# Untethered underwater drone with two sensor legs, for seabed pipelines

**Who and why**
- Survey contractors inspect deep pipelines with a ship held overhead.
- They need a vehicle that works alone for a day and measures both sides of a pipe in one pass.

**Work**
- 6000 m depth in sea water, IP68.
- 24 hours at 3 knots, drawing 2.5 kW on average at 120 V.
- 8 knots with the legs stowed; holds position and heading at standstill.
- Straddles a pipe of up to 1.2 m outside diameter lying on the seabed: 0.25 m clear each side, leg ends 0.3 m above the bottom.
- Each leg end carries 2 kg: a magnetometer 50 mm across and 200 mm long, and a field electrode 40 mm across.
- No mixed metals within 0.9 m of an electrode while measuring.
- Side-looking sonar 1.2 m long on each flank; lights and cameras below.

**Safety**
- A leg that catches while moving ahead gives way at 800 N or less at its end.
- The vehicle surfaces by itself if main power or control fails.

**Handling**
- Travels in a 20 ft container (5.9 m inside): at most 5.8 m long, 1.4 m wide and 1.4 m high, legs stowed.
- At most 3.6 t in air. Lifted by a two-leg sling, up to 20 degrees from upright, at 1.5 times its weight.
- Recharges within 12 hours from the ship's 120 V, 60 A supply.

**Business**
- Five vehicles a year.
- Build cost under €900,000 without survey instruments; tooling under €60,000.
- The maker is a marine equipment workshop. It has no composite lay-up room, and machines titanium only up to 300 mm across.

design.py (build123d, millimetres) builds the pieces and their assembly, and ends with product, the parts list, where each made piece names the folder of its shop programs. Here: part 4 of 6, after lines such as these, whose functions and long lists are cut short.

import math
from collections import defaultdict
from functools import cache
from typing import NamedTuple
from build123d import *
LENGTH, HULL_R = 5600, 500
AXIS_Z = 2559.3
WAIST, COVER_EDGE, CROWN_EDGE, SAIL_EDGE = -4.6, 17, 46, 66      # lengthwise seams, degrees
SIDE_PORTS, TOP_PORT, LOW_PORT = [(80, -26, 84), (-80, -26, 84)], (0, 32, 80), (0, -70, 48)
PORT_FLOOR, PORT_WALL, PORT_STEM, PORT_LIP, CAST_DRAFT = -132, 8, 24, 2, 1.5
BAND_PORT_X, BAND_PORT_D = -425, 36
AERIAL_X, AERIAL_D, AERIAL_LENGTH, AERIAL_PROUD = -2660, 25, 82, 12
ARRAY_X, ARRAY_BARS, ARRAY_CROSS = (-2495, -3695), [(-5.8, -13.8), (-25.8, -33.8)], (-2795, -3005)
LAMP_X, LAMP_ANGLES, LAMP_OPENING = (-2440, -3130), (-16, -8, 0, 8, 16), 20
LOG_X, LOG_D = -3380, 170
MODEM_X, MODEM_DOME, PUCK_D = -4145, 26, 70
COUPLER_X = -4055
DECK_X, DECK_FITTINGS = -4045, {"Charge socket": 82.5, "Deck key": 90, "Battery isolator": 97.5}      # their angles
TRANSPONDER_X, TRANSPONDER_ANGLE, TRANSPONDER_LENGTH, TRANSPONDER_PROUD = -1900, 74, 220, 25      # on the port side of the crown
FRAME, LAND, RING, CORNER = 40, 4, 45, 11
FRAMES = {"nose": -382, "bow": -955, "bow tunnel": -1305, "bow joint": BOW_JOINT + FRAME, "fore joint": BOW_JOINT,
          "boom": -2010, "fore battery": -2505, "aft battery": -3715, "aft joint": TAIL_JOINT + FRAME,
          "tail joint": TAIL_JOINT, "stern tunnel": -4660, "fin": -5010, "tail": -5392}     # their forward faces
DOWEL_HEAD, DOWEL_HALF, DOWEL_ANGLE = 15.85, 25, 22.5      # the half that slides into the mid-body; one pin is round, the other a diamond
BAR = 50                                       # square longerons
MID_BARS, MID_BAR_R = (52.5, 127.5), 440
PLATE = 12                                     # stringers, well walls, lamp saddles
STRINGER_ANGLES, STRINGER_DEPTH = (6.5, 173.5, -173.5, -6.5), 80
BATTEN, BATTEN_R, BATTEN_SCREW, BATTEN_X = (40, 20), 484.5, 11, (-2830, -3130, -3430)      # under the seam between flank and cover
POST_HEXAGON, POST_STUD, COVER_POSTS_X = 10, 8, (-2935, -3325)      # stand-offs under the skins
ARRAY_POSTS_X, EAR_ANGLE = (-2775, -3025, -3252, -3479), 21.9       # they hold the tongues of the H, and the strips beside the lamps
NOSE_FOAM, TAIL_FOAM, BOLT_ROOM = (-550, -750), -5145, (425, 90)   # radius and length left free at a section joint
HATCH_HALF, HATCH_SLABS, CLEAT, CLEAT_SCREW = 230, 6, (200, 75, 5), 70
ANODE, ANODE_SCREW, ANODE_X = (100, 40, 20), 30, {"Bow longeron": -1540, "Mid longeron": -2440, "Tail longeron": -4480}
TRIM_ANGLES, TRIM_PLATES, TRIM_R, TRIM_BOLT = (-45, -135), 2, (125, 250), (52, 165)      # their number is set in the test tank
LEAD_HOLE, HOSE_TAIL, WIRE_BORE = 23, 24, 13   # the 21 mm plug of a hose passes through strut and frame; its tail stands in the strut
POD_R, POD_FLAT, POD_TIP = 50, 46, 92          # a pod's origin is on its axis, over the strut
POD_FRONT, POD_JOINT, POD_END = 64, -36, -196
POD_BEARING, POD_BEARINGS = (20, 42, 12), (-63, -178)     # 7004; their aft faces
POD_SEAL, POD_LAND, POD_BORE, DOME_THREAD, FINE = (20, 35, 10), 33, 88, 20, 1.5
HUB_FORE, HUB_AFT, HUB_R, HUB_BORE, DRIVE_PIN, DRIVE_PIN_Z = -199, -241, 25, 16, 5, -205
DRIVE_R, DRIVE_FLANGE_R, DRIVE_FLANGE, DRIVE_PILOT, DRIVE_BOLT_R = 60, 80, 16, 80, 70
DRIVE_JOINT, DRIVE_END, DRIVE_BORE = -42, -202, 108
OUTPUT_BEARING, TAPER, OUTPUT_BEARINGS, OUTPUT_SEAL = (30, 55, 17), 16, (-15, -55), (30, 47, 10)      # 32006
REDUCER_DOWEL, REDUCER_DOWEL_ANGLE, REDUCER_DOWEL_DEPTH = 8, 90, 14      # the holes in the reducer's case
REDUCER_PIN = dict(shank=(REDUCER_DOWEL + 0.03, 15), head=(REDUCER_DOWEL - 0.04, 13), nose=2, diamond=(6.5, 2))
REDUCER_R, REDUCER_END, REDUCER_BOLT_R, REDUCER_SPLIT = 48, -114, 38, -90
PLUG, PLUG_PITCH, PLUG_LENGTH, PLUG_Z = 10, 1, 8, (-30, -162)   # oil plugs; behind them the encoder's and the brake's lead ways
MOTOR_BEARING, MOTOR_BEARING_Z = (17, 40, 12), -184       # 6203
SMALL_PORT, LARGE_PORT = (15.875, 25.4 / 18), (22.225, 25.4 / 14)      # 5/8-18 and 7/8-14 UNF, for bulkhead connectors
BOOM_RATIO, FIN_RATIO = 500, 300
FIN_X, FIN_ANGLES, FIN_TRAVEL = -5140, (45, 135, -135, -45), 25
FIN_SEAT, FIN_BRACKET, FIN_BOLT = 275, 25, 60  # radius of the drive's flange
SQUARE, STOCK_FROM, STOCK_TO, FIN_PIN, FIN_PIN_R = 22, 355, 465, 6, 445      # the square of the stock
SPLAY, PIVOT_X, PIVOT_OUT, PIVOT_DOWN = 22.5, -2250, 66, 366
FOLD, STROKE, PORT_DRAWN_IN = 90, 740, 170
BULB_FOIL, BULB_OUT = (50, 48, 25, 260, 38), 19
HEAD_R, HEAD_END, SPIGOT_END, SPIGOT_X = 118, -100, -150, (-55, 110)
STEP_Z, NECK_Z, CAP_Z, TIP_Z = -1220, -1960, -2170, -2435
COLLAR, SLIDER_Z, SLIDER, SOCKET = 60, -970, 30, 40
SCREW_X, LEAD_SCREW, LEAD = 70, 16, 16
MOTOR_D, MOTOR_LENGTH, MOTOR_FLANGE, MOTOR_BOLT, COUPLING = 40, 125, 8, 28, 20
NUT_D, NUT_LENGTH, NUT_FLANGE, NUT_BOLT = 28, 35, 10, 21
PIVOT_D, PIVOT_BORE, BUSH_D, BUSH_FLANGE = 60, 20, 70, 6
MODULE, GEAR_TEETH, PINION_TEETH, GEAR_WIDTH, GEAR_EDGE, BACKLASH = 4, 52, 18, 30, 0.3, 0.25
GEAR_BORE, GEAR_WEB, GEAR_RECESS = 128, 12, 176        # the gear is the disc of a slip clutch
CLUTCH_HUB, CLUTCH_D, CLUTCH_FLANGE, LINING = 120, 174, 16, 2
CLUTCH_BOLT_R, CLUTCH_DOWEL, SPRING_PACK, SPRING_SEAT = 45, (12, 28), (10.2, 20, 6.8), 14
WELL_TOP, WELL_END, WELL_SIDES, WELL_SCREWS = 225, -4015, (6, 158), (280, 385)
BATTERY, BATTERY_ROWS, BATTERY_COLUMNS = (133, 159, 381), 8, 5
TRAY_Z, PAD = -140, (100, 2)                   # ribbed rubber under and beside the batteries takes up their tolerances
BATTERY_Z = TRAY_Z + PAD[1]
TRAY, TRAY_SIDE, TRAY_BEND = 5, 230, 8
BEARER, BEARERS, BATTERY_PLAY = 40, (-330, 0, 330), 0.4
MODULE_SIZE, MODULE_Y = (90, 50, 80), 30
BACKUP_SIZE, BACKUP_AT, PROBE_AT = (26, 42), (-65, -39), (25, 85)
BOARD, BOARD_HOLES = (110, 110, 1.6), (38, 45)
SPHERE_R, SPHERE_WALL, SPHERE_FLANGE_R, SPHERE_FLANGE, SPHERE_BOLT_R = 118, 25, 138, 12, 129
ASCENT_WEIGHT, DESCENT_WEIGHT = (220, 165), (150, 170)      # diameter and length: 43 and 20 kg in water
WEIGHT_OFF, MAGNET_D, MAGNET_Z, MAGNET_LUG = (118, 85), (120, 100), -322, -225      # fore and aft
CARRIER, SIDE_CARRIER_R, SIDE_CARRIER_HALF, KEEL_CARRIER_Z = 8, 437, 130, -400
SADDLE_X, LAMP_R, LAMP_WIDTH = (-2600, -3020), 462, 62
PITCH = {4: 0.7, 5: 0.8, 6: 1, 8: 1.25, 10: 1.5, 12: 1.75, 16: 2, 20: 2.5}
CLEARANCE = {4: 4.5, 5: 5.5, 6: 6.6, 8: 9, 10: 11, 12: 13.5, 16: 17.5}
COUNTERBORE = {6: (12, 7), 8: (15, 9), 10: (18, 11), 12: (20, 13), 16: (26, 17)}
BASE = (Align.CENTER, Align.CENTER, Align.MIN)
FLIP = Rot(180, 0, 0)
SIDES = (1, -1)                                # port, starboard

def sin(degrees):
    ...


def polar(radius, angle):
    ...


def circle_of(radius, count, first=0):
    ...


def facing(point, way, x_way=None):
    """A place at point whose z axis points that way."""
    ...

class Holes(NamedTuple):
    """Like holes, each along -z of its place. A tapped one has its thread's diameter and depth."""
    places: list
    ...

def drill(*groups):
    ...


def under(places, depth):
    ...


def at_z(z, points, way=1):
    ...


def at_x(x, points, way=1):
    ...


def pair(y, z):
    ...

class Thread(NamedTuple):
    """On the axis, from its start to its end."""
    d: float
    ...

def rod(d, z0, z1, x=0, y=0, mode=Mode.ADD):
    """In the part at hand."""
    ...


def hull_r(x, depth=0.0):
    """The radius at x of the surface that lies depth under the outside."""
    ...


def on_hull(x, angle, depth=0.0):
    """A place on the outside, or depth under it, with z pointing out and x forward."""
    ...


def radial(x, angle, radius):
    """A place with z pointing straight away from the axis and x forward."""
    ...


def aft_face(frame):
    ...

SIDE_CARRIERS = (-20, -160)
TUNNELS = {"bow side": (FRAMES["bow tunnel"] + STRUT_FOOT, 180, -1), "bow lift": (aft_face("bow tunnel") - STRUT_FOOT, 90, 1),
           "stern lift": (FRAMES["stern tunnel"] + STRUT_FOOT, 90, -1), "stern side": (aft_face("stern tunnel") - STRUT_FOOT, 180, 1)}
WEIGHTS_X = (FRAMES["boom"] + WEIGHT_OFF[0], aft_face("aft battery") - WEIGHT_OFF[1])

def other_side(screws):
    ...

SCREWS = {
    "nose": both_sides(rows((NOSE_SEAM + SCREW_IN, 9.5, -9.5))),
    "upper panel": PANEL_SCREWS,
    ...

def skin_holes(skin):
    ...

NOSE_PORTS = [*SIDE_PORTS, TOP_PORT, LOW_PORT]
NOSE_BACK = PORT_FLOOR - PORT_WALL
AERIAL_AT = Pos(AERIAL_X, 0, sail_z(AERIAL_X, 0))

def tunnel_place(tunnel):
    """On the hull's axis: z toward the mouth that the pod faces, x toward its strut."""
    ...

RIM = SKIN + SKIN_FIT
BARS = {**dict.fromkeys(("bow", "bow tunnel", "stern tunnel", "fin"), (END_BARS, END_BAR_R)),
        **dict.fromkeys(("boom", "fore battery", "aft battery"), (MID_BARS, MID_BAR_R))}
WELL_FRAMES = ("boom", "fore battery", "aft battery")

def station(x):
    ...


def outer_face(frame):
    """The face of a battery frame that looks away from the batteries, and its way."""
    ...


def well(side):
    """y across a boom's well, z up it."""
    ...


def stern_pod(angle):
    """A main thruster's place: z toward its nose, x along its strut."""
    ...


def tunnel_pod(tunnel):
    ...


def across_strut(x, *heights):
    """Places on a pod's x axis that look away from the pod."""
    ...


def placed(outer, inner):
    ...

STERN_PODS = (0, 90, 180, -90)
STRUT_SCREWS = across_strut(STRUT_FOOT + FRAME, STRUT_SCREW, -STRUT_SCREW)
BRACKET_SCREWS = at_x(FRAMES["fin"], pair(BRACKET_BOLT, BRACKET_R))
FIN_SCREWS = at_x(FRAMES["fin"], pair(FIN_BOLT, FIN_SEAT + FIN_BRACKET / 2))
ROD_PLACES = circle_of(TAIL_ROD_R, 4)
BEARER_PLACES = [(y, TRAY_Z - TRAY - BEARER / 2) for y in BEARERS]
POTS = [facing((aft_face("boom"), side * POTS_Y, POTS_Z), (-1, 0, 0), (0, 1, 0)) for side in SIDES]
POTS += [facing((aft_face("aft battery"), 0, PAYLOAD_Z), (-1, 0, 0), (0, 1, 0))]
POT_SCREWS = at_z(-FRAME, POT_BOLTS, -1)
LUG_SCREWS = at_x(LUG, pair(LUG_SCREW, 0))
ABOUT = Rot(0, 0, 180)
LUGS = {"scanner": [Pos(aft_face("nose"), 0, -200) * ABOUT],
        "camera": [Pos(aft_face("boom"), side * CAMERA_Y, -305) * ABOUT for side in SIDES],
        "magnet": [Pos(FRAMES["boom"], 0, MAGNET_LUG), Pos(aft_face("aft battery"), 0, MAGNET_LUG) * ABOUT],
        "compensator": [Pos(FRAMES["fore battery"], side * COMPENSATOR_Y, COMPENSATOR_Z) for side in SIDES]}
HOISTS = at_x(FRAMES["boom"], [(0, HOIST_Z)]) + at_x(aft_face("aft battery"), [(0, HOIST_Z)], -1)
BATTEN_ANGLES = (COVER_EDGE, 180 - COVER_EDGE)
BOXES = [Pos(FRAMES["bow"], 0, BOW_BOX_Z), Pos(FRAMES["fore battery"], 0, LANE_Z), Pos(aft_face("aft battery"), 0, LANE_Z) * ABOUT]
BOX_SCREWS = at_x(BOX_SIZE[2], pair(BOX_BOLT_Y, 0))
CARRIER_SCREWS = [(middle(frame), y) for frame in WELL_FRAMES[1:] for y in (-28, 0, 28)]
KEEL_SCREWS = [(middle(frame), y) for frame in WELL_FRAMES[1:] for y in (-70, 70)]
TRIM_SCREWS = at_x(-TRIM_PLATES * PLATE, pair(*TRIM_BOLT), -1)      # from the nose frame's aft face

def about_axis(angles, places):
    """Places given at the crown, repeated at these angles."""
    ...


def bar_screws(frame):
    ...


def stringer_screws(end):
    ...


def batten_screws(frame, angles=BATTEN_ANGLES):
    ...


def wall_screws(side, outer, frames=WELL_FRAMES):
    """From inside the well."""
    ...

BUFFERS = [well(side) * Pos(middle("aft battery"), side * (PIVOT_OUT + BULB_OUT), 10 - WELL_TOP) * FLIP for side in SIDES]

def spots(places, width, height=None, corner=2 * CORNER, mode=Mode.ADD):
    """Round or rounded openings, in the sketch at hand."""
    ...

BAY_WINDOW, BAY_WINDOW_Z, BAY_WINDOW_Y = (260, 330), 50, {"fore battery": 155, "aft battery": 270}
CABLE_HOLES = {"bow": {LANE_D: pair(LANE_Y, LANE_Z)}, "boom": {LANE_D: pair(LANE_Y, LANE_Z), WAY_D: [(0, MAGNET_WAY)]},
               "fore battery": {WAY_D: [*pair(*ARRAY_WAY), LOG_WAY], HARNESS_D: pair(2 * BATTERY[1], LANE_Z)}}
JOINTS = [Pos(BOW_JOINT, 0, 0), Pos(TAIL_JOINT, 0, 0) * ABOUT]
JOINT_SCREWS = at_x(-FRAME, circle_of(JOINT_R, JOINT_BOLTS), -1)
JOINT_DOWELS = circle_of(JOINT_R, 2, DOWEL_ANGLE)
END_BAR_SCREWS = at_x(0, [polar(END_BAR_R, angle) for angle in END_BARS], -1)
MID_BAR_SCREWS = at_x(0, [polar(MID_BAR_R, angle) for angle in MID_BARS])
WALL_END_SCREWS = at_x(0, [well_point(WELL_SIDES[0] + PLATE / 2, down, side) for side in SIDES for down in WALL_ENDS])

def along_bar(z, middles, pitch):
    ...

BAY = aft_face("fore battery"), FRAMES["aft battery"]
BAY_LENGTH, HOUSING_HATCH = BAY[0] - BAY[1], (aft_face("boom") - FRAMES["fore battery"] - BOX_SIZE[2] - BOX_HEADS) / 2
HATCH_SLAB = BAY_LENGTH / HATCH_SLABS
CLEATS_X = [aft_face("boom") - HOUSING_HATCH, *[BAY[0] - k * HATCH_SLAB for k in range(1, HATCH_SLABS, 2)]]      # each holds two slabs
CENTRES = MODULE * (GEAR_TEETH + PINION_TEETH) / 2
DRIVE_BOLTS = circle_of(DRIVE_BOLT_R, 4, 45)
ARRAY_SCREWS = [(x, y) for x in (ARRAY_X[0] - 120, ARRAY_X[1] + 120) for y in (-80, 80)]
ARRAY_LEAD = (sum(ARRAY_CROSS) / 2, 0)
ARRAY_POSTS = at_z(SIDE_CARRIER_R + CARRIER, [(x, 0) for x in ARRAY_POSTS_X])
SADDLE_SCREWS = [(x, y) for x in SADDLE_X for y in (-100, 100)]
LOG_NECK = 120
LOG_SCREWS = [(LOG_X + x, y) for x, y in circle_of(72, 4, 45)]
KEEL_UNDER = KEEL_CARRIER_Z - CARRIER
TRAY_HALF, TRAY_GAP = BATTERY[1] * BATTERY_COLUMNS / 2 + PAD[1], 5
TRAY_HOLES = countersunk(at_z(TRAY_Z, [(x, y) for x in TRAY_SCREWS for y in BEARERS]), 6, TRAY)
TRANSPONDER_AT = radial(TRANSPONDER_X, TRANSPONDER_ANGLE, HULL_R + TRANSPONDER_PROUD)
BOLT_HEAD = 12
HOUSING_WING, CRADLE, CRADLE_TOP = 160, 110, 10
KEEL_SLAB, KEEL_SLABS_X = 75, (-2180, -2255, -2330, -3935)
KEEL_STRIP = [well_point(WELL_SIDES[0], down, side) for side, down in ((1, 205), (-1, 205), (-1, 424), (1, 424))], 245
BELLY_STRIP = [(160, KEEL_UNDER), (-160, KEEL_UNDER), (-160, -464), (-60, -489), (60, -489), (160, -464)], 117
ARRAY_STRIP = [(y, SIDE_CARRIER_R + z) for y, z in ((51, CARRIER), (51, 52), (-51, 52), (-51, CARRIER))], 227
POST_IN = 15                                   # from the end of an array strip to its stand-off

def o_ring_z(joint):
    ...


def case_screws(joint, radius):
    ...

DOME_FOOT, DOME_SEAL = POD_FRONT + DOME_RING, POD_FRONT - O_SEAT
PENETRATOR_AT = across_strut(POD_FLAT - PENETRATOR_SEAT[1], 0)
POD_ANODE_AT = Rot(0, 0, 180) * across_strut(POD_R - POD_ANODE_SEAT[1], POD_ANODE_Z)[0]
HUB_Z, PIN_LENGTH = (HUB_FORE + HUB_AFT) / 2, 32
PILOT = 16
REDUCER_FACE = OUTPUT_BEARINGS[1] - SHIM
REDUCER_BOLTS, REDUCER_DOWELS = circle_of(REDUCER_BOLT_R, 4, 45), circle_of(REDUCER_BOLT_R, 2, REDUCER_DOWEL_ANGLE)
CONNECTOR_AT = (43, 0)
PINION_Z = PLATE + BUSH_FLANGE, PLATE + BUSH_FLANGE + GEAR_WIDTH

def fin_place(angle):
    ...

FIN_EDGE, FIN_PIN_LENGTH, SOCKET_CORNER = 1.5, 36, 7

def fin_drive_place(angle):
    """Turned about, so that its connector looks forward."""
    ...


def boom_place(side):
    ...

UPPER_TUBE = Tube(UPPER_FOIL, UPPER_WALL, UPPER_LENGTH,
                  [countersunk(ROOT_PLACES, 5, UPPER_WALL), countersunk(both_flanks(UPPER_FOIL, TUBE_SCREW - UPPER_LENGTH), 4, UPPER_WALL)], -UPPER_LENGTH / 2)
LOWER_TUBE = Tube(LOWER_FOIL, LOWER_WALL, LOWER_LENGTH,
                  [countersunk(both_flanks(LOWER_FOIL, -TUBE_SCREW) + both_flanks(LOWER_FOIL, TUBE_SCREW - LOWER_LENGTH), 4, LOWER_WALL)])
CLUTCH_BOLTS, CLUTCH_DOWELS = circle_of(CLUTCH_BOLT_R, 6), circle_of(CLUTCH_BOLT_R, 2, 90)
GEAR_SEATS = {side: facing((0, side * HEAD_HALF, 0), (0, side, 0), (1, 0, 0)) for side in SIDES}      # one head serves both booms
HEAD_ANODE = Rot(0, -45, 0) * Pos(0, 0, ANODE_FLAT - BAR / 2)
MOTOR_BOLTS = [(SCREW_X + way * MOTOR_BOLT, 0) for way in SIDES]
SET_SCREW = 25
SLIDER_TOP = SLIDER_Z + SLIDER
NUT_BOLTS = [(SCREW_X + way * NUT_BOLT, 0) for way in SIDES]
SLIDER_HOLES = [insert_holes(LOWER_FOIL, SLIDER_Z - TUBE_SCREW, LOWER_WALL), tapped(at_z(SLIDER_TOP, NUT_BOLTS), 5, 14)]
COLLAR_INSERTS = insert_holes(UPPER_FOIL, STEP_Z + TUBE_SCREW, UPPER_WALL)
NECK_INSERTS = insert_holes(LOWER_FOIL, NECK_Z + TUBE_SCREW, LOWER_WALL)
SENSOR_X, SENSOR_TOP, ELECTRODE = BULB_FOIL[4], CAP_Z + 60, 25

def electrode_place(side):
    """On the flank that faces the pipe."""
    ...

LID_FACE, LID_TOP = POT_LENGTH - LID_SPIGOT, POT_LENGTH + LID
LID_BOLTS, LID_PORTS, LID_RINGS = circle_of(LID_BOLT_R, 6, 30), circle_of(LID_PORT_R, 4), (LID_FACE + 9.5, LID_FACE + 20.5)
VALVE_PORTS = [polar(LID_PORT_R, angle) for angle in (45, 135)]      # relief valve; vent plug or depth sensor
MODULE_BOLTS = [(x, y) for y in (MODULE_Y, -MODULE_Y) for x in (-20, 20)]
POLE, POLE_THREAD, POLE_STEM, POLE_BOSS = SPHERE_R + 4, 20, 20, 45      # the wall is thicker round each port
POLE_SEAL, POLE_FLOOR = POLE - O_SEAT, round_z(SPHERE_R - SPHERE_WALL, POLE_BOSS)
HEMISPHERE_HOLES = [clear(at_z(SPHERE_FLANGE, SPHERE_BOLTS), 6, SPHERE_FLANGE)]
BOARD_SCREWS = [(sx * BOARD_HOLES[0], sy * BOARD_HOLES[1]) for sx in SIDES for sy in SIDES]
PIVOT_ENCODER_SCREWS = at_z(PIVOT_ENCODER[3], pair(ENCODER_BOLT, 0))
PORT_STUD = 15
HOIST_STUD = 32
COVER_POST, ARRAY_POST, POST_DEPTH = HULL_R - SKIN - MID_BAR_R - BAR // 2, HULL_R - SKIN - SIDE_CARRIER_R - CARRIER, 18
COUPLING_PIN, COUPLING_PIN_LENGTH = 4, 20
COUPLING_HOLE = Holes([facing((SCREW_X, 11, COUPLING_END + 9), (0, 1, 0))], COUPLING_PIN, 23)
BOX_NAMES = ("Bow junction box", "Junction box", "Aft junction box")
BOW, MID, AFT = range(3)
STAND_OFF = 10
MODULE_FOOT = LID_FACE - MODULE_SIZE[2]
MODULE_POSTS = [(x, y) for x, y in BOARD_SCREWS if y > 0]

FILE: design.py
def backup_battery():
    with BuildPart() as pack:
        with BuildSketch(Plane((*BACKUP_AT, MODULE_FOOT))):
            RectangleRounded(*BACKUP_SIZE, 4)
            Circle(CLEARANCE[5] / 2, mode=Mode.SUBTRACT)
        extrude(amount=MODULE_SIZE[2])
    return pack.part


ARRAY_FOOT, ARRAY_R = SIDE_CARRIER_R + CARRIER, HULL_R - 8


def flank_array():
    """Its face is z up, and lies just under the skin's outside."""
    with BuildPart() as array:
        with BuildSketch(station(ARRAY_X[0] - 1)):
            Circle(ARRAY_R)
        extrude(amount=ARRAY_X[1] - ARRAY_X[0] + 2)
        with BuildSketch():
            edges_y = [HULL_R * sin(angle - SIDE_CARRIERS[0]) for angle in ARRAY_BARS[0]]
            for side in SIDES:
                with Locations((sum(ARRAY_X) / 2, side * sum(edges_y) / 2)):
                    Rectangle(ARRAY_X[0] - ARRAY_X[1], edges_y[0] - edges_y[1] + 4)
            with Locations(ARRAY_LEAD):
                Rectangle(ARRAY_CROSS[0] - ARRAY_CROSS[1] + 6, sum(edges_y))
        extrude(amount=2 * HULL_R, mode=Mode.INTERSECT)
        split(bisect_by=Plane.XY.offset(ARRAY_FOOT))
        drill(Holes(at_z(ARRAY_FOOT, ARRAY_SCREWS, -1), 8, 16))
    return array.part


LAMP_HEIGHT, LAMP_RIB = 40, 57.5
LAMP_SCREWS = at_z(LAMP_R + 24, [(x, 0) for x in SADDLE_X])


def lamp_bar():
    """A row of lenses, z outward."""
    with BuildPart() as lamp:
        with BuildSketch(station(LAMP_X[1])):
            spots([(0, LAMP_R + LAMP_HEIGHT / 2)], LAMP_WIDTH, LAMP_HEIGHT, 14)
        extrude(amount=LAMP_X[0] - LAMP_X[1])
        count = round((LAMP_X[0] - LAMP_X[1]) / LAMP_RIB)
        with Locations(*[(LAMP_X[1] + (k + 0.5) * LAMP_RIB, 0, LAMP_R + LAMP_HEIGHT - 4) for k in range(count)]):
            Cone(24, 14, 16, align=BASE)
        drill(Holes(LAMP_SCREWS, CLEARANCE[6], 25), Holes(under(LAMP_SCREWS, -30), COUNTERBORE[6][0], 30))
    return lamp.part


def doppler_log():
    with BuildPart() as log:
        rod(LOG_D, RIM - HULL_R, KEEL_UNDER, LOG_X)
        rod(LOG_NECK, KEEL_UNDER, KEEL_UNDER + 160, LOG_X)
        for x, y in circle_of(46, 4):
            rod(56, RIM - HULL_R - 4, RIM - HULL_R, LOG_X + x, y)
        drill(Holes(at_z(KEEL_UNDER, LOG_SCREWS), 6, 16))
    return log.part


# ================================================================ How it goes together
HULL, HERE = Pos(0, 0, AXIS_Z) * Rot(0, 0, -90), Location()      # the nose points to -y
UP, DOWN, AHEAD, ASTERN = (0, 0, 1), (0, 0, -1), (1, 0, 0), (-1, 0, 0)
AT, SHAPES, BODIES, JOINS, MOTIONS, COUPLES, DRIVES, STOPS = defaultdict(list), {}, defaultdict(list, hull=[]), [], [], [], [], []


def point(place, local=(0, 0, 0)):
    return [round(v, 4) for v in (HULL * place * Pos(*local)).position]


def heading(place, way):
    return [round(v, 7) for v in ((HULL * place * Pos(*way)).position - (HULL * place).position).normalized()]


def outward(angle):
    return (0, *polar(1, angle))


class Order(list):
    """Steps of assembly. Each way is the one that a piece comes from, in its own axes."""

    def unit(self, parts, place, way=UP, travel=100):
        """parts: the pieces that go in together, each with its body."""
        copies = []
        for piece, body in parts.items():
            AT[piece].append(HULL * place)
            copies.append(f"{piece}-{len(AT[piece])}")
            if body != "hull":
                BODIES[body].append(copies[-1])
        self.append({"put": copies, "from": heading(place, way), "travel": travel} if self else {"put": copies})
        return copies

    def put(self, piece, place=HERE, way=UP, travel=100, body="hull", **joins):
        copy, = self.unit({piece: body}, place, way, travel)
        for how, others in joins.items():
            JOINS.extend([copy, other, how] for other in ([others] if isinstance(others, str) else others))
        return copy

    def screws(self, kind, d, length, places, sunk=False, body="hull", travel=None, let_in=None):
        """let_in: the way into a bay that they come by first, in the hull's axes."""
        for place in under(places, COUNTERBORE[d][1] if sunk else 0):
            self.put(f"{kind} M{d}x{length}", place, UP, travel or length + 2, body)
            if let_in:
                step = self[-1]
                step["path"] = [list(Vector(step.pop("from")) * (step.pop("travel") + 2 * d * sunk)), list(Vector(heading(HERE, let_in)) * 2 * HULL_R)]

    @property
    def first(self):
        return self[0]["put"][0]

    def fit(self, name, group, place, way, travel):
        self += [{"group": name, "steps": group}, {"put": ["@" + name], "from": heading(place, way), "travel": travel}]


def hinge(name, place, axis=UP, on="hull", **more):
    MOTIONS.append({"name": name, "type": "hinge", "on": on, "moves": name, "at": point(place), "axis": heading(place, axis), **more})


def thruster(name, at, speed):
    """The oil-filled pod with its shaft; returns its steps of assembly."""
    rotor, front, pod, outer_rings = Order(), Order(), Order(), []
    shaft = rotor.put("Pod shaft", at, body=name)
    magnets = rotor.put("Thruster rotor", at, UP, 110, name, press=shaft)
    for z, way in zip(POD_BEARINGS, (UP, DOWN)):
        rings = rotor.unit({"Pod bearing outer ring": "hull", "Pod bearing inner ring": name}, at * Pos(0, 0, z), way, 100)
        JOINS.append([rings[1], shaft, "press"])
        outer_rings.append(rings[0])
    housing = pod.put("Pod housing", at, glue=outer_rings[1])
    stator = pod.put("Thruster stator", at, UP, 130, glue=housing)
    pod.fit(name + " rotor", rotor, at, UP, 230)
    pod.put("Pod seal", at * Pos(0, 0, POD_END), DOWN, 80, press=housing)
    front.put("Pod nose", at, glue=outer_rings[0])
    front.put("Pod shim", at * Pos(0, 0, POD_BEARINGS[0] + POD_BEARING[2]), DOWN, 20)
    front.put("Pod O-ring", at * Pos(0, 0, o_ring_z(POD_JOINT)), DOWN, 30)
    pod.fit(name + " nose", front, at, UP, 40)
    pod.screws("Flush screw", 5, 12, placed([at], case_screws(POD_JOINT, POD_R)))
    pod.put("Penetrator", at * PENETRATOR_AT[0], UP, 25)
    pod.put("Pod anode", at * POD_ANODE_AT, UP, 15)
    pod.put("Dome O-ring", at * Pos(0, 0, (POD_FRONT + DOME_SEAL) / 2), UP, 10)
    pod.put("Dome ring", at, UP, 20)
    pod.put("Pod dome", at, UP, 60)
    pod.put("Drive pin", at * facing((-PIN_LENGTH / 2, 0, DRIVE_PIN_Z), AHEAD), UP, 80, name, press=shaft)
    hinge(name, at)
    DRIVES.append({"joint": name, "by": [stator, magnets], "rated": 15, "peak": 30, "speed": 6 * speed})
    return pod


def propel(order, name, piece, at, depth=0):
    """depth: how far it lies in a tunnel."""
    order.put(piece, at, DOWN, 70 + depth, name)
    order.put("Dome nut", at * Pos(0, 0, HUB_AFT) * FLIP, UP, 30 + depth, name)

def rotary_drive(name, at, shaft_piece, ratio, brake):
    """Its output shaft is on the body name; returns it, that shaft, and the motor's two parts."""
    drive, rotor, can, motor = Order(), Order(), Order(), name + " motor"
    races = {"Output bearing cup": "hull", "Output bearing cone": name}
    head = drive.put("Drive head", at)
    cones = drive.unit(races, at * Pos(0, 0, OUTPUT_BEARINGS[0]), DOWN, 90)[1:]
    reader, ring = drive.unit({"Ring encoder": "hull", "Encoder magnet ring": name}, at, DOWN, 70)
    shaft = drive.put(shaft_piece, at, DOWN, 280, name)
    cones += drive.unit(races, at * Pos(0, 0, OUTPUT_BEARINGS[1] + OUTPUT_BEARING[2]) * FLIP, UP, 60)[1:]
    JOINS.extend([[reader, head, "glue"], [ring, shaft, "glue"], *[[cone, shaft, "press"] for cone in cones]])
    drive.put("Output shim", at * Pos(0, 0, REDUCER_FACE), DOWN, 40)
    drive.put("Output seal", at * Pos(0, 0, PILOT - OUTPUT_SEAL[2]), UP, 190, press=head)
    # The head's bore centres the reducer. The dowels only take its torque: they are pressed home with their lands facing round the axis
    for place in at_z(REDUCER_FACE - REDUCER_PIN["head"][1], REDUCER_DOWELS):
        drive.put("Reducer dowel", at * place * Rot(0, 0, REDUCER_DOWEL_ANGLE), DOWN, 45, press=head)
    kind = f"Reducer {ratio}"
    case, output, wave = drive.unit({f"{kind} case": "hull", f"{kind} output": name, f"{kind} input": motor}, at, DOWN, 50)
    drive.screws("Screw", 8, 70, placed([at], at_z(REDUCER_END, REDUCER_BOLTS, -1)))
    drive.put("Drive O-ring", at * Pos(0, 0, o_ring_z(DRIVE_JOINT)), DOWN, 70)
    spindle = rotor.put("Motor shaft", at, body=motor)
    magnets = rotor.put("Drive rotor", at, DOWN, 70, motor, press=spindle)
    shell = can.put("Drive can", at)
    if brake:
        disc, hub = rotor.unit({"Brake": "hull", "Brake hub": motor}, at, DOWN, 40)
        JOINS.extend([[hub, spindle, "glue"], [disc, shell, "glue"]])
    rings = rotor.unit({"Motor bearing outer ring": "hull", "Motor bearing inner ring": motor}, at * Pos(0, 0, MOTOR_BEARING_Z), DOWN, 30)
    JOINS.extend([[rings[1], spindle, "press"], [rings[0], shell, "glue"]])
    can.fit(motor + " rotor", rotor, at, UP, 160)
    stator = can.put("Drive stator", at, UP, 130, glue=shell)
    can.put("Oil connector", at * Pos(*CONNECTOR_AT, DRIVE_END) * FLIP, UP, 30)
    drive.fit(motor, can, at, DOWN, 100)
    drive.screws("Flush screw", 5, 12, placed([at], case_screws(DRIVE_JOINT, DRIVE_R)))
    for place in across_strut(DRIVE_R - 0.5, *PLUG_Z):
        drive.put("Oil plug", at * place, UP, 12)
    hinge(motor, at)
    COUPLES.append({"follows": motor, "drive": name, "ratio": -ratio, "between": [wave, output], "unit": True})
    return drive, shaft, [stator, magnets]


def with_inserts(piece, place, holes, body):
    order = Order()
    order.put(piece, place, body=body)
    for hole in holes.places:
        order.put("Insert", place * hole, UP, 12, body, press=order.first)
    return order


def slip_clutch(order, at, body):
    """On the boom's head; returns the gear."""
    for place in at_z(-CLUTCH_DOWEL[1] / 2, CLUTCH_DOWELS):
        order.put("Clutch dowel", at * place, UP, 20, body, press=order.first)
    order.put("Clutch lining", at, UP, 20, body, glue=order.first)
    order.put("Gear bush", at, UP, 20, body)
    gear = order.put("Boom gear", at * Pos(0, 0, LINING), UP, 40, body)
    lining = order.put("Clutch lining", at * Pos(0, 0, LINING + GEAR_WEB), UP, 40, body)
    order.put("Clutch plate", at, UP, 40, body, glue=lining)
    for place in at_z(SPRING_SEAT, CLUTCH_BOLTS):
        order.put("Spring pack", at * place, UP, 25, body)
    order.screws("Screw", 10, 40, placed([at], at_z(SPRING_SEAT + SPRING_PACK[2], CLUTCH_BOLTS)), body=body)
    return gear


def boom(name, side):
    """Upper and lower boom with the telescope's drive; returns it and its gear."""
    at, slide, screw = boom_place(side), name + " extension", name + " lead screw"
    order, drawn_in = Order(), PORT_DRAWN_IN * (side > 0)
    low = at * Pos(0, 0, drawn_in)
    order.put("Boom head", at, body=name)
    gear = slip_clutch(order, at * GEAR_SEATS[side], name)
    order.put("Anode", at * HEAD_ANODE, UP, 20, name)
    order.screws("Screw", 6, 35, placed([at * HEAD_ANODE], along_bar(ANODE[2], [0], ANODE_SCREW)), body=name)
    case, output = order.unit({"Gear motor": name, "Gear motor output": screw}, at, DOWN, 140)
    order.screws("Screw", 5, 20, placed([at], at_z(SPIGOT_END - MOTOR_FLANGE, MOTOR_BOLTS, -1)), body=name)
    spindle, nut = order.unit({"Lead screw": screw, "Lead nut": slide}, at, DOWN, 30)
    AT["Lead nut"][-1] = HULL * low
    order.put("Coupling pin", at * COUPLING_HOLE.places[0] * Pos(0, 0, -COUPLING_PIN_LENGTH - 1), UP, 30, screw, press=output)
    order.fit(name + " slider", with_inserts("Slider", low, SLIDER_HOLES[0], slide), at, DOWN, 60 + drawn_in)
    order.screws("Screw", 5, 20, placed([low], at_z(SLIDER_TOP + NUT_FLANGE, NUT_BOLTS)), body=slide)
    lower, upper = low * Pos(0, 0, SLIDER_Z), at * Pos(0, 0, HEAD_END)
    order.put("Lower tube", lower, DOWN, 60 + drawn_in, slide)
    order.screws("Flush screw", 4, 10, placed([lower], LOWER_TUBE.holes[0].places[:2]), body=slide)
    order.put("Upper tube", upper, DOWN, 1900, name)
    order.screws("Flush screw", 5, 12, placed([upper], UPPER_TUBE.holes[0].places), body=name)
    guide = with_inserts("Guide collar", at, COLLAR_INSERTS, name)
    order.fit(name + " collar", guide, at, DOWN, 820)
    order.screws("Flush screw", 4, 10, placed([upper], UPPER_TUBE.holes[1].places), body=name)
    tip, bulb = with_inserts("Left neck" if side > 0 else "Right neck", low, NECK_INSERTS, slide), low * Pos(0, side * BULB_OUT, 0)
    neck, collar = tip.first, guide.first
    tip.put("Electrode", low * electrode_place(side), UP, 40, slide, glue=neck)
    tip.put("Magnetometer", bulb * Pos(SENSOR_X, 0, SENSOR_TOP), DOWN, 80, slide, glue=neck)
    tip.put("Tip cap", bulb, DOWN, 170, slide, glue=neck)
    order.fit(name + " tip", tip, at, DOWN, 60)
    order.screws("Flush screw", 4, 10, placed([lower], LOWER_TUBE.holes[0].places[2:]), body=slide)
    hinge(name, at, (0, 1, 0), range=[0, FOLD], after={slide: STROKE - drawn_in})      # it fits its well only when drawn in
    MOTIONS.append({"name": slide, "type": "slide", "on": name, "moves": slide, "at": point(at, (SCREW_X, 0, STEP_Z)), "axis": heading(at, UP), 
                    "range": [-drawn_in, STROKE - drawn_in]})
    hinge(screw, at * Pos(SCREW_X, 0, SPIGOT_END), on=name)
    COUPLES.append({"follows": screw, "drive": slide, "ratio": -360 / LEAD, "between": [spindle, nut], "unit": True})
    DRIVES.append({"joint": slide, "by": [case, output], "rated": 500, "peak": 900, "speed": 30, "brake": True})
    STOPS.extend([{"joint": slide, "at": -drawn_in, "between": [nut, spindle]}, {"joint": slide, "at": STROKE - drawn_in, "between": [neck, collar]}])
    return order, gear


def across_well(side, across, down=PIVOT_DOWN, way=1):
    """A place on the pivot's line or above it, z outboard (1) or inboard (-1)."""
    return well(side) * facing((PIVOT_X, side * across, -down), (0, side * way, 0), AHEAD)


def boom_drive_place(side):
    return across_well(side, WELL_SIDES[1], PIVOT_DOWN - CENTRES, -1)


def boom_bay(order, name, side):
    """The outer wall with the drive on it, then the boom between the walls. Returns that wall."""
    wall, at, pinion_body = Order(), boom_drive_place(side), name + " pinion"
    order.put("Pivot bush", across_well(side, WELL_SIDES[0] + PLATE), UP, 30)
    plate = wall.put("Left well wall" if side > 0 else "Right well wall", well(side) * Pos(0, side * (WELL_SIDES[1] - PLATE / 2), 0))
    wall.put("Pivot bush", across_well(side, WELL_SIDES[1] - PLATE, way=-1), UP, 30)
    drive, shaft, motor = rotary_drive(pinion_body, at, "Pinion shaft", BOOM_RATIO, True)
    wall.fit(name + " drive", drive, at, DOWN, 70)
    wall.screws("Flush screw", 10, 25, placed([at], at_z(PLATE, DRIVE_BOLTS)))
    pinion = wall.put("Pinion", at * Pos(0, 0, PINION_Z[0]), UP, 40, pinion_body)
    wall.put("End washer", at * Pos(0, 0, PINION_Z[1]), UP, 20, pinion_body)
    wall.screws("Screw", 8, 20, [at * Pos(0, 0, PINION_Z[1] + 4)], body=pinion_body)
    order.fit(name + " wall", wall, well(side), DOWN, 450)
    order.screws("Button screw", 8, 30, wall_screws(side, True))
    arm, gear = boom(name, side)
    order.fit(name, arm, well(side), DOWN, 300)
    pivot = order.put("Pivot shaft", across_well(side, PIVOT_OUT) * Rot(0, 0, 180 * (side < 0)), UP, 170, name)
    outside = across_well(side, WELL_SIDES[1])
    _, ring = order.unit({"Pivot encoder": "hull", "Pivot magnet ring": name}, outside, UP, 30)
    JOINS.append([ring, pivot, "glue"])
    order.screws("Screw", 5, 25, placed([outside], PIVOT_ENCODER_SCREWS))
    order.screws("Set screw", 10, SET_SCREW, [boom_place(side) * Pos(0, 0, PIVOT_D / 2 - 0.02 + SET_SCREW)], body=name, travel=HEAD_R)
    buffer = order.put("Boom buffer", BUFFERS[side < 0], UP, 230)
    STOPS.append({"joint": name, "at": FOLD, "between": [f"Tip cap-{len(AT['Tip cap'])}", buffer]})
    hinge(pinion_body, at)
    COUPLES.insert(0, {"follows": pinion_body, "drive": name, "ratio": side * GEAR_TEETH / PINION_TEETH, "between": [pinion, gear]})
    DRIVES.append({"joint": name, "by": motor, "rated": 500, "peak": 1000, "speed": 10, "brake": True})
    return plate


POWER_PORTS = (0, 3)                           # of the power housing: the contactor's two leads


def pressure_housing(order, name, at, modules, board, way):
    lid, pot, control = Order(), Order(), name == "control housing"
    lid.put("Housing lid", at)
    for z in LID_RINGS[::-1]:
        lid.put("Lid O-ring", at * Pos(0, 0, z), DOWN, 40)
    for k, place in enumerate(at_z(LID_TOP, LID_PORTS)):
        lid.put("Power connector" if name == "power housing" and k in POWER_PORTS else "Connector", at * place, UP, 30)
    for piece, place in zip(("Relief valve", "Depth sensor" if control else "Vent plug"), at_z(LID_TOP, VALVE_PORTS)):
        lid.put(piece, at * place, UP, 30)
    lid.put("Leak probe", at * Pos(*PROBE_AT, LID_FACE), DOWN, 20, glue=lid.first)
    for module, turn in [*zip(modules, (HERE, ABOUT)), *[("Backup battery", HERE)] * control]:
        lid.put(module, at * turn, DOWN, 30)
    lid.screws("Screw", 5, 90, placed([at], at_z(MODULE_FOOT, MODULE_BOLTS + [BACKUP_AT] * control, -1)))
    if board:
        lid.put(board, at * Pos(0, 0, MODULE_FOOT - STAND_OFF) * FLIP, UP, 20)
        lid.screws("Button screw", 4, 8, placed([at], at_z(MODULE_FOOT - STAND_OFF - BOARD[2], BOARD_SCREWS, -1)))
    pot.put("Housing", at)
    pot.fit(name + " lid", lid, at, UP, 170)
    pot.screws("Screw", 8, 90, placed([at], at_z(LID_TOP, LID_BOLTS)))
    order.fit(name, pot, HERE, way, 600)
    order.screws("Screw", 10, 50, placed([at], POT_SCREWS), True, let_in=UP)


def trim_sphere(order, frame):
    at, sphere = facing((FRAMES[frame] + SPHERE_FLANGE, 0, 0), AHEAD, (0, 1, 0)), Order()
    first = sphere.put("Trim hemisphere", at)
    sphere.put("Trim hemisphere", at * FLIP, UP, 20, weld=first)
    for piece, half in (("Fill sensor", at), ("Trim pump", at * FLIP)):
        sphere.put("Port O-ring", half * Pos(0, 0, (POLE + POLE_SEAL) / 2), UP, 10)
        sphere.put(piece, half * Pos(0, 0, POLE), UP, 30)
    order.fit(frame + " trim sphere", sphere, HERE, AHEAD, 200)
    order.screws("Screw", 6, 40, placed([at], HEMISPHERE_HOLES[0].places))


def lugged_can(order, piece, place, travel=40, let_in=None):
    order.put(piece, place, AHEAD, travel)
    order.screws("Screw", 6, 25, placed([place], LUG_SCREWS), let_in=let_in)


def box_on(order, box):
    order.put(BOX_NAMES[box], BOXES[box], AHEAD, 30)
    order.screws("Screw", 8, 100, placed([BOXES[box]], BOX_SCREWS))


def with_sleeves(frame):
    order = Order()
    order.put(f"{frame.capitalize()} frame")
    for d, places in CABLE_HOLES.get(frame, {}).items():
        for place in at_x(aft_face(frame), places):
            order.put(f"Cable sleeve {d}", place, UP, FRAME + 5, glue=order.first)
    return order


def longerons(order, piece, frames):
    angles, r = BARS[frames[0]]
    for angle in angles:
        at = radial(0, angle, r)
        order.put(piece, at, UP, 200)
        order.put("Anode", at * Pos(ANODE_X[piece], 0, 0), UP, 150)
        order.screws("Screw", 6, 35, placed([at], along_bar(ANODE[2], [ANODE_X[piece]], ANODE_SCREW)))
    order.screws("Screw", 12, 70, [screw for frame in frames for screw in bar_screws(frame)])


def tunnel_section(frame, tunnels):
    """A tunnel frame with a duct, a thruster and two halves of foam on each face; the next frames shut them in."""
    order = Order()
    order.put(f"{frame.capitalize()} frame")
    order.put(f"{frame.split()[0].capitalize()} window foam", HERE, AHEAD, 50)
    half = lambda tunnel, way: f"{tunnel.capitalize()} {'fore' if way > 0 else 'aft'} foam"
    for tunnel in tunnels:
        at, toward = tunnel_pod(tunnel), TUNNELS[tunnel][2]
        order.put("Strut", at, ASTERN, 20)
        order.put(half(tunnel, toward), HERE, (-toward, 0, 0), 130)
        order.put(f"{tunnel.capitalize()} duct", tunnel_place(tunnel), ASTERN, 160)
    for tunnel in tunnels:
        at, name = tunnel_pod(tunnel), tunnel + " thruster"
        order += [{"group": name, "steps": thruster(name, at, 1500)},      # along the duct, then sideways with its hose tail into the strut
                  {"put": ["@" + name], "path": [list(Vector(heading(at, way)) * travel) for way, travel in ((ASTERN, HOSE_TAIL + 3), (DOWN, 950))]}]
        order.screws("Screw", 8, 160, placed([at], STRUT_SCREWS), travel=330)
        propel(order, name, "Tunnel rotor", at, 640)
    for tunnel in tunnels:
        toward = TUNNELS[tunnel][2]
        order.put(half(tunnel, -toward), HERE, (-toward, 0, 0), 140)
    return order


def end_joint(order, joint, piece, frames):
    frame = order.put("End joint frame", joint, ASTERN, 20)
    longerons(order, piece, frames)
    order.screws("Screw", 16, 50, placed([joint], END_BAR_SCREWS), True)
    for pin, place in zip(("Joint dowel", "Diamond pin"), at_x(-DOWEL_HALF, JOINT_DOWELS)):
        order.put(pin, joint * place * Rot(0, 0, DOWEL_ANGLE), DOWN, 40, press=frame)


def bow():
    order, nose = tunnel_section("bow tunnel", ("bow side", "bow lift")), with_sleeves("bow")
    box_on(nose, BOW)
    nose.put("Second nose foam", HERE, AHEAD, 100, glue="Bow frame-1")
    nose.put("First nose foam", HERE, AHEAD, 20, glue="Second nose foam-1")
    for angle in STRINGER_ANGLES:
        nose.put("Stringer", radial(0, angle, 0), UP, 260)
    nose.screws("Screw", 6, 50, about_axis(STRINGER_ANGLES, stringer_screws(1)), True)
    front = Order()
    frame = front.put("Nose frame")
    trim_sphere(front, "nose")
    lugged_can(front, "Laser scanner", LUGS["scanner"][0])
    for stack in about_axis(TRIM_ANGLES, [Pos(aft_face("nose"), 0, 0)]):
        for k in range(TRIM_PLATES):
            front.put("Trim plate", stack * Pos(-k * PLATE, 0, 0), ASTERN, 150)
        front.screws("Screw", 10, 40, placed([stack], TRIM_SCREWS))
    for angle in (0, 180):
        front.put("Leak sniffer", radial(BAND_PORT_X, angle, round(hull_r(BAND_PORT_X))), UP, 60, glue=frame)
    nose.fit("nose frame", front, HERE, AHEAD, 140)
    nose.screws("Screw", 6, 55, about_axis(STRINGER_ANGLES, stringer_screws(0)))
    order.fit("forebody", nose, HERE, AHEAD, 20)
    end_joint(order, JOINTS[0], "Bow longeron", ("bow", "bow tunnel"))
    return order


FINS = dict(zip(("upper port fin", "upper starboard fin", "lower starboard fin", "lower port fin"), FIN_ANGLES))
PROPELLERS = dict(zip(("port propeller", "top propeller", "starboard propeller", "keel propeller"), STERN_PODS))


def tail():
    order, stern = tunnel_section("stern tunnel", ("stern lift", "stern side")), Order()
    stern.put("Fin frame")
    for name, angle in FINS.items():
        at, mount = fin_drive_place(angle), Order()
        mount.put("Fin bracket", fin_place(angle))
        drive, shaft, motor = rotary_drive(name, at, "Fin shaft", FIN_RATIO, False)
        mount.fit(name + " drive", drive, at, DOWN, 190)
        mount.screws("Screw", 10, 40, placed([at], at_z(FIN_BRACKET, DRIVE_BOLTS)))
        stern.fit(name + " mount", mount, HERE, outward(angle), 400)
        stern.screws("Screw", 10, 50, about_axis([angle], FIN_SCREWS), True)
        hinge(name, at, range=[-FIN_TRAVEL, FIN_TRAVEL])
        DRIVES.append({"joint": name, "by": motor, "rated": 80, "peak": 160, "speed": 20})
    for y, z in ROD_PLACES:
        stern.put("Tail tie", Pos(0, y, z), ASTERN, 200)
    stern.screws("Screw", 10, 50, at_x(FRAMES["fin"], ROD_PLACES), True)
    stern.put("Tail foam", HERE, ASTERN, 260)
    end = Order()
    end.put("Tail frame")
    trim_sphere(end, "tail")
    stern.fit("tail frame", end, HERE, ASTERN, 190)
    stern.screws("Screw", 10, 60, at_x(aft_face("tail"), ROD_PLACES, -1))
    for name, angle in PROPELLERS.items():
        at = stern_pod(angle)
        pod = thruster(name, at, 1700)
        pod.put("Strut", at, AHEAD, HOSE_TAIL + 20)
        pod.put("Pod bracket", at, AHEAD, 20)
        pod.screws("Screw", 8, 160, placed([at], STRUT_SCREWS))
        stern.fit(name + " pod", pod, HERE, outward(angle), 150)
        stern.screws("Screw", 10, 50, about_axis([angle], BRACKET_SCREWS), True)
    order.fit("stern", stern, HERE, ASTERN, 20)
    end_joint(order, JOINTS[1], "Tail longeron", ("stern tunnel", "fin"))
    return order


def battery_place(row, column):
    return Pos(BAY[0] - (row + 0.5) * BATTERY[0], (column - (BATTERY_COLUMNS - 1) / 2) * BATTERY[1], BATTERY_Z)


def battery_bay(order, inner_walls, outer_walls):
    for y, z in BEARER_PLACES:
        order.put("Battery bar", Pos(0, y, z), UP, 700)
    for frame in WELL_FRAMES[1:]:
        x, way = outer_face(frame)
        order.screws("Screw", 12, 50, at_x(x, BEARER_PLACES, way), True, let_in=UP if way > 0 else None)
        for y, z in pair(BAY_WINDOW_Y[frame], BAY_WINDOW_Z):
            order.put("Bay window foam", Pos(FRAMES[frame], y, z), (-way, 0, 0), 50, glue=f"{frame.capitalize()} frame-1")
    tray, centre = Order(), Pos(sum(BAY) / 2, 0, 0)
    tray.put("Battery tray")
    for turn in (HERE, ABOUT):
        tray.put("Floor foam", centre * turn, DOWN, 20, glue=tray.first)
    order.fit("tray", tray, HERE, UP, 700)
    order.screws("Flush screw", 6, 20, TRAY_HOLES.places)
    for column in range(BATTERY_COLUMNS):
        order.put("Battery pad", centre * Pos(0, battery_place(0, column).position.Y, TRAY_Z), UP, 700, glue=tray.first)
    for turn in (HERE, ABOUT):
        order.put("Battery pad", centre * turn * Pos(0, TRAY_HALF, TRAY_Z + TRAY_SIDE / 2) * Rot(90, 0, 0), UP, 20, glue=tray.first)
    for row in range(BATTERY_ROWS):
        for column in range(BATTERY_COLUMNS):
            order.put("Battery", battery_place(row, column), UP, 700)
    order.put("Packer foam", Pos(BAY[1] + BATTERY_PLAY / 2, 0, BATTERY_Z + BATTERY[2] / 2), UP, 700)
    for turn, wall in zip((HERE, ABOUT), outer_walls):
        for k in range(HATCH_SLABS):
            order.put("Battery wing foam", Pos(BAY[0] - (k + 0.5) * HATCH_SLAB, 0, 0) * turn, outward(10), 300, glue=tray.first)
        order.put("Bilge foam", centre * turn, outward(-20), 200, glue=wall)
    for angle in BATTEN_ANGLES:
        order.put("Seam batten", radial(0, angle, BATTEN_R), UP, 60)
        for frame in WELL_FRAMES[1:]:
            order.screws("Screw", 6, 50, batten_screws(frame, [angle]), True, let_in=outward(angle) if frame == "fore battery" else None)
    for x in [BAY[0] - (k + 0.5) * KEEL_STRIP[1] for k in range(3)] + [BAY[1] + KEEL_STRIP[1] / 2]:
        order.put("Keel foam", Pos(x, 0, 0), DOWN, 320, glue=inner_walls)


def hatches(order):
    """With the cleats off, they lift out over the batteries and over the forward housings' lids."""
    for k in range(2):
        order.put("Housing hatch foam", Pos(aft_face("boom") - k * HOUSING_HATCH, 0, 0), UP, 300)
    for k in range(1, HATCH_SLABS - 1):
        order.put("Battery hatch foam", Pos(BAY[0] - 0.1 - k * HATCH_SLAB, 0, 0), UP, 300)
    for place in (Pos(BAY[0] - 0.1, 0, 0), Pos(BAY[1] + 0.1, 0, 0) * ABOUT):
        order.put("End hatch foam", place, UP, 300)
    for angle, turn in zip(MID_BARS, (ABOUT, HERE)):
        for x in CLEATS_X:
            order.put("Cleat", radial(x, angle, MID_BAR_R) * turn, UP, 60)
        order.screws("Screw", 6, 20, placed([radial(0, angle, MID_BAR_R)], along_bar(CLEAT[2], CLEATS_X, CLEAT_SCREW)))
        for x in COVER_POSTS_X:
            order.put("Cover stand-off", radial(x, angle, MID_BAR_R + BAR / 2), UP, 40)


def payload_sections(order):
    for angle in SIDE_CARRIERS:
        at, section = radial(0, angle, 0), Order()
        section.put("Side carrier", at)
        section.put("Flank array", at, UP, 20)
        for post in ARRAY_POSTS:
            section.put("Array stand-off", at * post, UP, 60)
        for x, turn in zip(ARRAY_POSTS_X, (ABOUT, HERE, HERE, HERE)):
            section.put("Array foam", at * Pos(x, 0, 0) * turn * Pos(POST_IN - ARRAY_STRIP[1] / 2, 0, 0), UP, 60, glue=section.first)
        section.screws("Button screw", 8, 20, placed([at], at_z(SIDE_CARRIER_R, ARRAY_SCREWS, -1)))
        order.fit(f"side section {len(AT['Side carrier'])}", section, at, UP, 100)
        order.screws("Screw", 10, 25, placed([at], at_z(ARRAY_FOOT, CARRIER_SCREWS)))
    section = Order()
    section.put("Keel carrier")
    section.put("Doppler log", HERE, DOWN, 180)
    for x in SADDLE_X:
        section.put("Lamp saddle", Pos(x, 0, 0), DOWN, 20)
    section.screws("Screw", 6, 20, at_z(KEEL_CARRIER_Z, SADDLE_SCREWS + LOG_SCREWS))
    for x in (LOG_X + LOG_D / 2 + 5 + BELLY_STRIP[1] / 2, *[LOG_X - LOG_D / 2 - 5 - k * BELLY_STRIP[1] for k in (0.5, 1.5)]):
        section.put("Belly foam", Pos(x, 0, 0), DOWN, 100, glue=section.first)
    order.fit("keel section", section, HERE, DOWN, 280)
    order.screws("Screw", 10, 25, at_z(KEEL_UNDER, KEEL_SCREWS, -1))
    for angle in LAMP_ANGLES:
        order.put("Lamp bar", radial(0, angle - 90, 0), UP, 70)
        order.screws("Screw", 6, 35, about_axis([angle - 90], LAMP_SCREWS))

def mid_body():
    order = Order()
    inner_wall = lambda side: order.put("Inner well wall", well(side) * Pos(0, side * (WELL_SIDES[0] + PLATE / 2), 0), DOWN, 320)
    inner = [inner_wall(1)]
    for frame in WELL_FRAMES:
        order.fit(frame + " frame", with_sleeves(frame), HERE, outward(90 + SPLAY), 320)
    inner.append(inner_wall(-1))
    order.screws("Button screw", 8, 30, wall_screws(1, False) + wall_screws(-1, False))
    outer = [boom_bay(order, name, side) for name, side in (("port boom", 1), ("starboard boom", -1))]
    pressure_housing(order, "payload housing", POTS[2], ("Payload processor", "Network switch"), None, ASTERN)
    battery_bay(order, inner, outer)
    for place, side in zip(LUGS["camera"], SIDES):
        lugged_can(order, "Belly camera", place, 20, outward(90 + side * SPLAY))
    order.put("Cradle foam", HERE, UP, 900, glue="Boom frame-1")
    pressure_housing(order, "control housing", POTS[0], ("Vehicle computer", "Network switch"), "Safety board", UP)
    pressure_housing(order, "power housing", POTS[1], ("Power converter", "Main contactor"), "Distribution board", UP)
    for place in LUGS["compensator"]:
        lugged_can(order, "Oil compensator", place)
    for box in (MID, AFT):
        box_on(order, box)
    for piece, place in zip(("Ascent magnet", "Holding magnet"), LUGS["magnet"]):
        lugged_can(order, piece, place)
    for x in KEEL_SLABS_X:
        order.put("Keel slab foam", Pos(x, 0, 0), DOWN, 320, glue=inner)
    order.put("Hoist ring", HOISTS[0], UP, HOIST_STUD + 5)
    payload_sections(order)
    for turn in (HERE, ABOUT):
        ahead = "Boom frame-1"
        for k in (0.5, 1.5):
            ahead = order.put("Housing wing foam", Pos(aft_face("boom") - k * HOUSING_WING, 0, 0) * turn, outward(10), 300, glue=ahead)
    order.put("Fore bay foam", HERE, AHEAD, 270)
    order.put("Payload foam", HERE, ASTERN, 530)
    order.put("Payload wing foam", HERE, ASTERN, 530, glue="Aft battery frame-1")
    order.put("Hoist ring", HOISTS[1], UP, HOIST_STUD + 5)
    order.put("Box hatch foam", HERE, UP, 200)
    foam = order.put("Aft bay foam", HERE, ASTERN, 270)
    order.put("Payload door foam", HERE, outward(0), 460)
    for piece, angle in DECK_FITTINGS.items():
        order.put(piece, radial(DECK_X, angle, HULL_R), UP, 80, glue=foam)
    for piece, x in (("Acoustic modem", MODEM_X), ("Dock coupler", COUPLER_X)):
        order.put(piece, radial(x, -90, HULL_R - 2), UP, 100, glue=foam)
    longerons(order, "Mid longeron", WELL_FRAMES)
    hatches(order)
    for joint in JOINTS:
        order.put("Mid joint frame", joint, AHEAD, 20)
        order.screws("Screw", 16, 50, placed([joint], MID_BAR_SCREWS), True)
        order.screws("Screw", 6, 50, placed([joint], WALL_END_SCREWS), True)
        order.put("Joint foam", joint, AHEAD, 60)
    return order


def skins(order):
    def skin(piece, screws, angle, place=HERE, travel=200):
        order.put(piece, place, outward(angle), travel)
        order.screws("Flush screw", 6, 20, [place * on_hull(*screw) for screw in screws])

    for piece, angle in (("upper panel", 45), ("lower panel", -45), ("shoulder", 30), ("cover", 40), ("fore flank", -35), ("flank", -20), ("aft flank", -20)):
        skin("Left " + piece, SCREWS[piece], angle, travel=400)
        skin("Right " + piece, other_side(SCREWS[piece]), 180 - angle, travel=400)
    skin("Cheek", SCREWS["cheek"], 0)
    skin("Right cheek", other_side(SCREWS["cheek"]), 180)
    for turn in (HERE, FLIP):
        skin("Bow crown", SCREWS["bow crown"], 90, turn)
        skin("Left tail panel", SCREWS["tail panel"], 45, turn, 300)
        skin("Right tail panel", other_side(SCREWS["tail panel"]), 135, turn, 300)
    for turn in (HERE, Rot(180 - WAIST - CROWN_EDGE, 0, 0)):
        skin("Fore side", SCREWS["fore side"], (WAIST + CROWN_EDGE) / 2, turn)
    for piece, angle in (("fore crown", 90), ("aft deck", 90), ("belly", -90), ("sail nose", 90)):
        skin(piece.capitalize(), SCREWS[piece], angle, travel=400)
    sail = Order()
    sail.put("Sail foam", HERE, DOWN, 220, glue=sail.put("Sail"))
    order.fit("sail", sail, HERE, UP, 400)
    order.screws("Flush screw", 6, 20, skin_holes("sail").places)
    order.put("Aerial", AERIAL_AT * Pos(0, 0, AERIAL_PROUD), UP, 90, glue="Sail-1")
    order.put("Transponder", TRANSPONDER_AT, UP, TRANSPONDER_LENGTH, glue="Fore bay foam-1")
    nose = Order()
    nose.put("Nose")
    for y, z, d in NOSE_PORTS:
        nose.put("Obstacle sonar" if d > LOW_PORT[2] else "Nose camera", facing((PORT_FLOOR, y, z), AHEAD), UP, 170)
        nose.put("Stem nut", facing((NOSE_BACK, y, z), ASTERN), UP, 30)
    order.fit("nose", nose, HERE, AHEAD, 220)
    cap = Order()
    cap.put("Tail cap foam", HERE, AHEAD, 190, glue=cap.put("Tail cap"))
    order.fit("tail cap", cap, HERE, ASTERN, 160)
    order.screws("Flush screw", 6, 20, skin_holes("nose").places + skin_holes("tail cap").places)


def vehicle():
    order = mid_body()
    for name, section, joint in (("bow", bow(), JOINTS[0]), ("tail", tail(), JOINTS[1])):
        order.fit(name, section, joint, AHEAD, 60)
        order.screws("Screw", 12, 70, placed([joint], JOINT_SCREWS))
        groove = joint * Pos(-FRAME - (BOLT_ROOM[1] + BOLT_HEAD) / 2, 0, 0)
        order.put("Top bolt cover foam", groove, UP, 150)
        for turn in (HERE, ABOUT):
            order.put("Side bolt cover foam", groove * turn, outward(-7), 400)
    skins(order)
    for k, (name, angle) in enumerate(FINS.items(), 1):
        blade = Order()
        blade.put("Right fin half", fin_place(angle), (0, -1, 0), 20, name, glue=blade.put("Left fin half", fin_place(angle), body=name))
        order.fit(name + " blade", blade, fin_place(angle), UP, 130)
        order.put("Fin pin", fin_place(angle) * facing((0, -FIN_PIN_LENGTH / 2, FIN_PIN_R), (0, 1, 0)), UP, 70, name, press=f"Fin shaft-{k}")
    for k, (name, angle) in enumerate(PROPELLERS.items()):
        propel(order, name, "Right propeller" if k < 2 else "Left propeller", stern_pod(angle))
    order.put("Ascent weight", Pos(WEIGHTS_X[0], 0, MAGNET_Z - ASCENT_WEIGHT[1]), DOWN, 200, magnet="Ascent magnet-1")
    order.put("Drop weight", Pos(WEIGHTS_X[1], 0, MAGNET_Z - DESCENT_WEIGHT[1]), DOWN, 200, magnet="Holding magnet-1")
    return order


def copies(name, piece):
    SHAPES[name] = piece
    return [place * piece for place in AT[name]]


# ================================================================ Pieces
YELLOW, GREY, DARK, BLACK, BRASSY = "#e2c418 paint", "#6f6e73 paint", "#2c3038 paint", "#141518 paint", "#b08a3c paint"
ALLOY, MARINE, TITANIUM, STEEL, BRONZE = "aluminium 6061-T6", "aluminium 5052-H32", "titanium grade 2", "stainless steel 316", "phosphor bronze"
# The buoyancy blocks are syntactic foam, hollow glass microspheres in epoxy, which its maker casts and cuts to these shapes
FOAM_BLOCKS = ["First nose", "Second nose", "Bow side fore", "Bow side aft", "Bow window", "Bow lift fore", "Bow lift aft", "Joint", "Top bolt cover", "Side bolt cover",
               "Fore bay", "Cradle", "Housing hatch", "Housing wing", "Bay window", "Battery hatch", "End hatch", "Battery wing", "Sail", "Packer", "Bilge", "Keel",
               "Keel slab", "Floor", "Belly", "Array", "Payload", "Payload wing", "Payload door", "Box hatch", "Aft bay",
               "Stern lift fore", "Stern lift aft", "Stern window", "Stern side fore", "Stern side aft", "Tail", "Tail cap"]
# Propellers and dome rings are of aluminium, like the pods that they run on, and only look like bronze
MADE = {
    ("aluminium A356", YELLOW): ["Nose"],
    ("ASA", GREY): ["Left upper panel", "Right upper panel", "Left lower panel", "Right lower panel"],
    ("ASA", YELLOW): ["Cheek", "Right cheek", "Bow crown", "Sail nose", "Left tail panel", "Right tail panel", "Tail cap", "Left neck", "Right neck", "Tip cap"],
    ("ASA", DARK): ["Sail", "Left fin half", "Right fin half"],
    (MARINE, YELLOW): ["Fore crown", "Fore side", "Left shoulder", "Right shoulder", "Left fore flank", "Right fore flank",
                       "Left flank", "Right flank", "Left aft flank", "Right aft flank", "Belly", "Aft deck"],
    (MARINE, DARK): ["Left cover", "Right cover"],
    ("ABS", "black plastic"): ["Bow side duct", "Bow lift duct", "Stern lift duct", "Stern side duct"],
    (ALLOY, YELLOW): ["End joint frame", "Mid joint frame", "Nose frame", "Bow frame", "Bow tunnel frame", "Boom frame", "Fore battery frame", "Aft battery frame",
                      "Stern tunnel frame", "Fin frame", "Tail frame", "Stringer", "Mid longeron", "Inner well wall", "Left well wall", "Right well wall", "Boom head"],
    (ALLOY, "grey anodised aluminium"): ["Bow longeron", "Tail longeron", "Battery bar", "Tail tie", "Side carrier", "Keel carrier", "Lamp saddle",
                                         "Seam batten", "Pod bracket", "Fin bracket", "Drive head", "Drive can", "Clutch plate"],
    ("aluminium 7075-T6", "grey anodised aluminium"): ["Housing", "Housing lid"],
    (ALLOY, BLACK): ["Pod nose", "Pod housing", "Strut"],
    (ALLOY, BRASSY): ["Dome ring"],
    ("aluminium A356", BRASSY): ["Tunnel rotor", "Left propeller", "Right propeller"],
    (MARINE, "grey anodised aluminium"): ["Battery tray", "Cleat"],
    ("phenolic laminate", YELLOW): ["Upper tube", "Lower tube"],
    (TITANIUM, "titanium"): ["Trim hemisphere", "Pivot shaft"],
    (STEEL, "stainless steel"): ["Pod shaft", "Motor shaft", "Fin shaft", "End washer"],
    ("stainless steel 420", "nickel"): ["Pinion shaft", "Pinion", "Boom gear"],
    ("acetal (POM)", "black plastic"): ["Pod dome", "Pivot bush", "Gear bush"],
    ("acetal (POM)", "#e2c418 plastic"): ["Slider", "Guide collar"],
    ("mild steel S235", DARK): ["Drop weight", "Ascent weight", "Trim plate"],
    ("FR4", "green plastic"): ["Distribution board", "Safety board"],
}
STANDARDS = {"Screw": "ISO4762", "Flush screw": "ISO10642", "Button screw": "ISO7380", "Set screw": "ISO4026"}


def axial(thread):
    return {"male": thread.male, "d": thread.d, "pitch": thread.pitch, "from": [0, 0, thread.start], "to": [0, 0, thread.end]}


def female(places, d, depth):
    return [{"male": False, "d": d, "pitch": PITCH[d], "from": list(p.position), "to": list((p * Pos(0, 0, -depth)).position)} for p in places]


def bought(name, grams, finish="black plastic", material="PVC", threads=()):
    return {"bought": name, "grams": grams, "finish": finish, "material": material, **({"threads": list(threads)} if threads else {})}


def standard(name):
    return {"bought": name, "finish": "stainless steel", "material": STEEL}


def steel(name, grams, finish="steel", threads=()):
    return bought(name, grams, finish, STEEL, threads)


def instrument(name, grams, finish="titanium", threads=()):
    return bought(name, grams, finish, TITANIUM, threads)


def stem(d, length, pitch=FINE, neck=0):
    return [axial(Thread(d, pitch, -neck, -length, True))]


def post(length):
    return {**standard(f"hexagon stand-off M6 x {length}, male and female"), "threads": stem(6, POST_STUD, 1) + female(at_z(length, [(0, 0)]), 6, POST_DEPTH)}


def module(name):
    return bought(name, 900, "black anodised aluminium", ALLOY, female(at_z(MODULE_FOOT - STAND_OFF, MODULE_POSTS, -1), 4, STAND_OFF))


def reducer(ratio):
    name = f"cycloidal reducer with planetary input, {ratio}:1, 96 x 58, 300 N m rated, 600 momentary"
    return {f"Reducer {ratio} {part}": steel(name, grams) for part, grams in (("case", 1900), ("output", 400), ("input", 300))}


SMALL_STUD, LARGE_STUD = [stem(d, PORT_STUD, pitch) for d, pitch in (SMALL_PORT, LARGE_PORT)]
RING_ENCODER = "absolute magnetic ring encoder 5 V with magnet ring, 36 x 55 x 14"
THRUSTER_MOTOR, DRIVE_MOTOR = "frameless brushless motor 120 V 2.7 kW with Hall sensors, 86 x 88", "frameless brushless motor 48 V 250 W with Hall sensors, 70 x 26"
PIVOT_SENSOR = "absolute magnetic ring encoder 5 V with magnet ring, potted for 6000 m, 36 x 100 x 14"
GEAR_MOTOR = "oil-filled planetary gear motor 48 V 60 W, 112 rpm, with thrust bearing, encoder and drag brake"
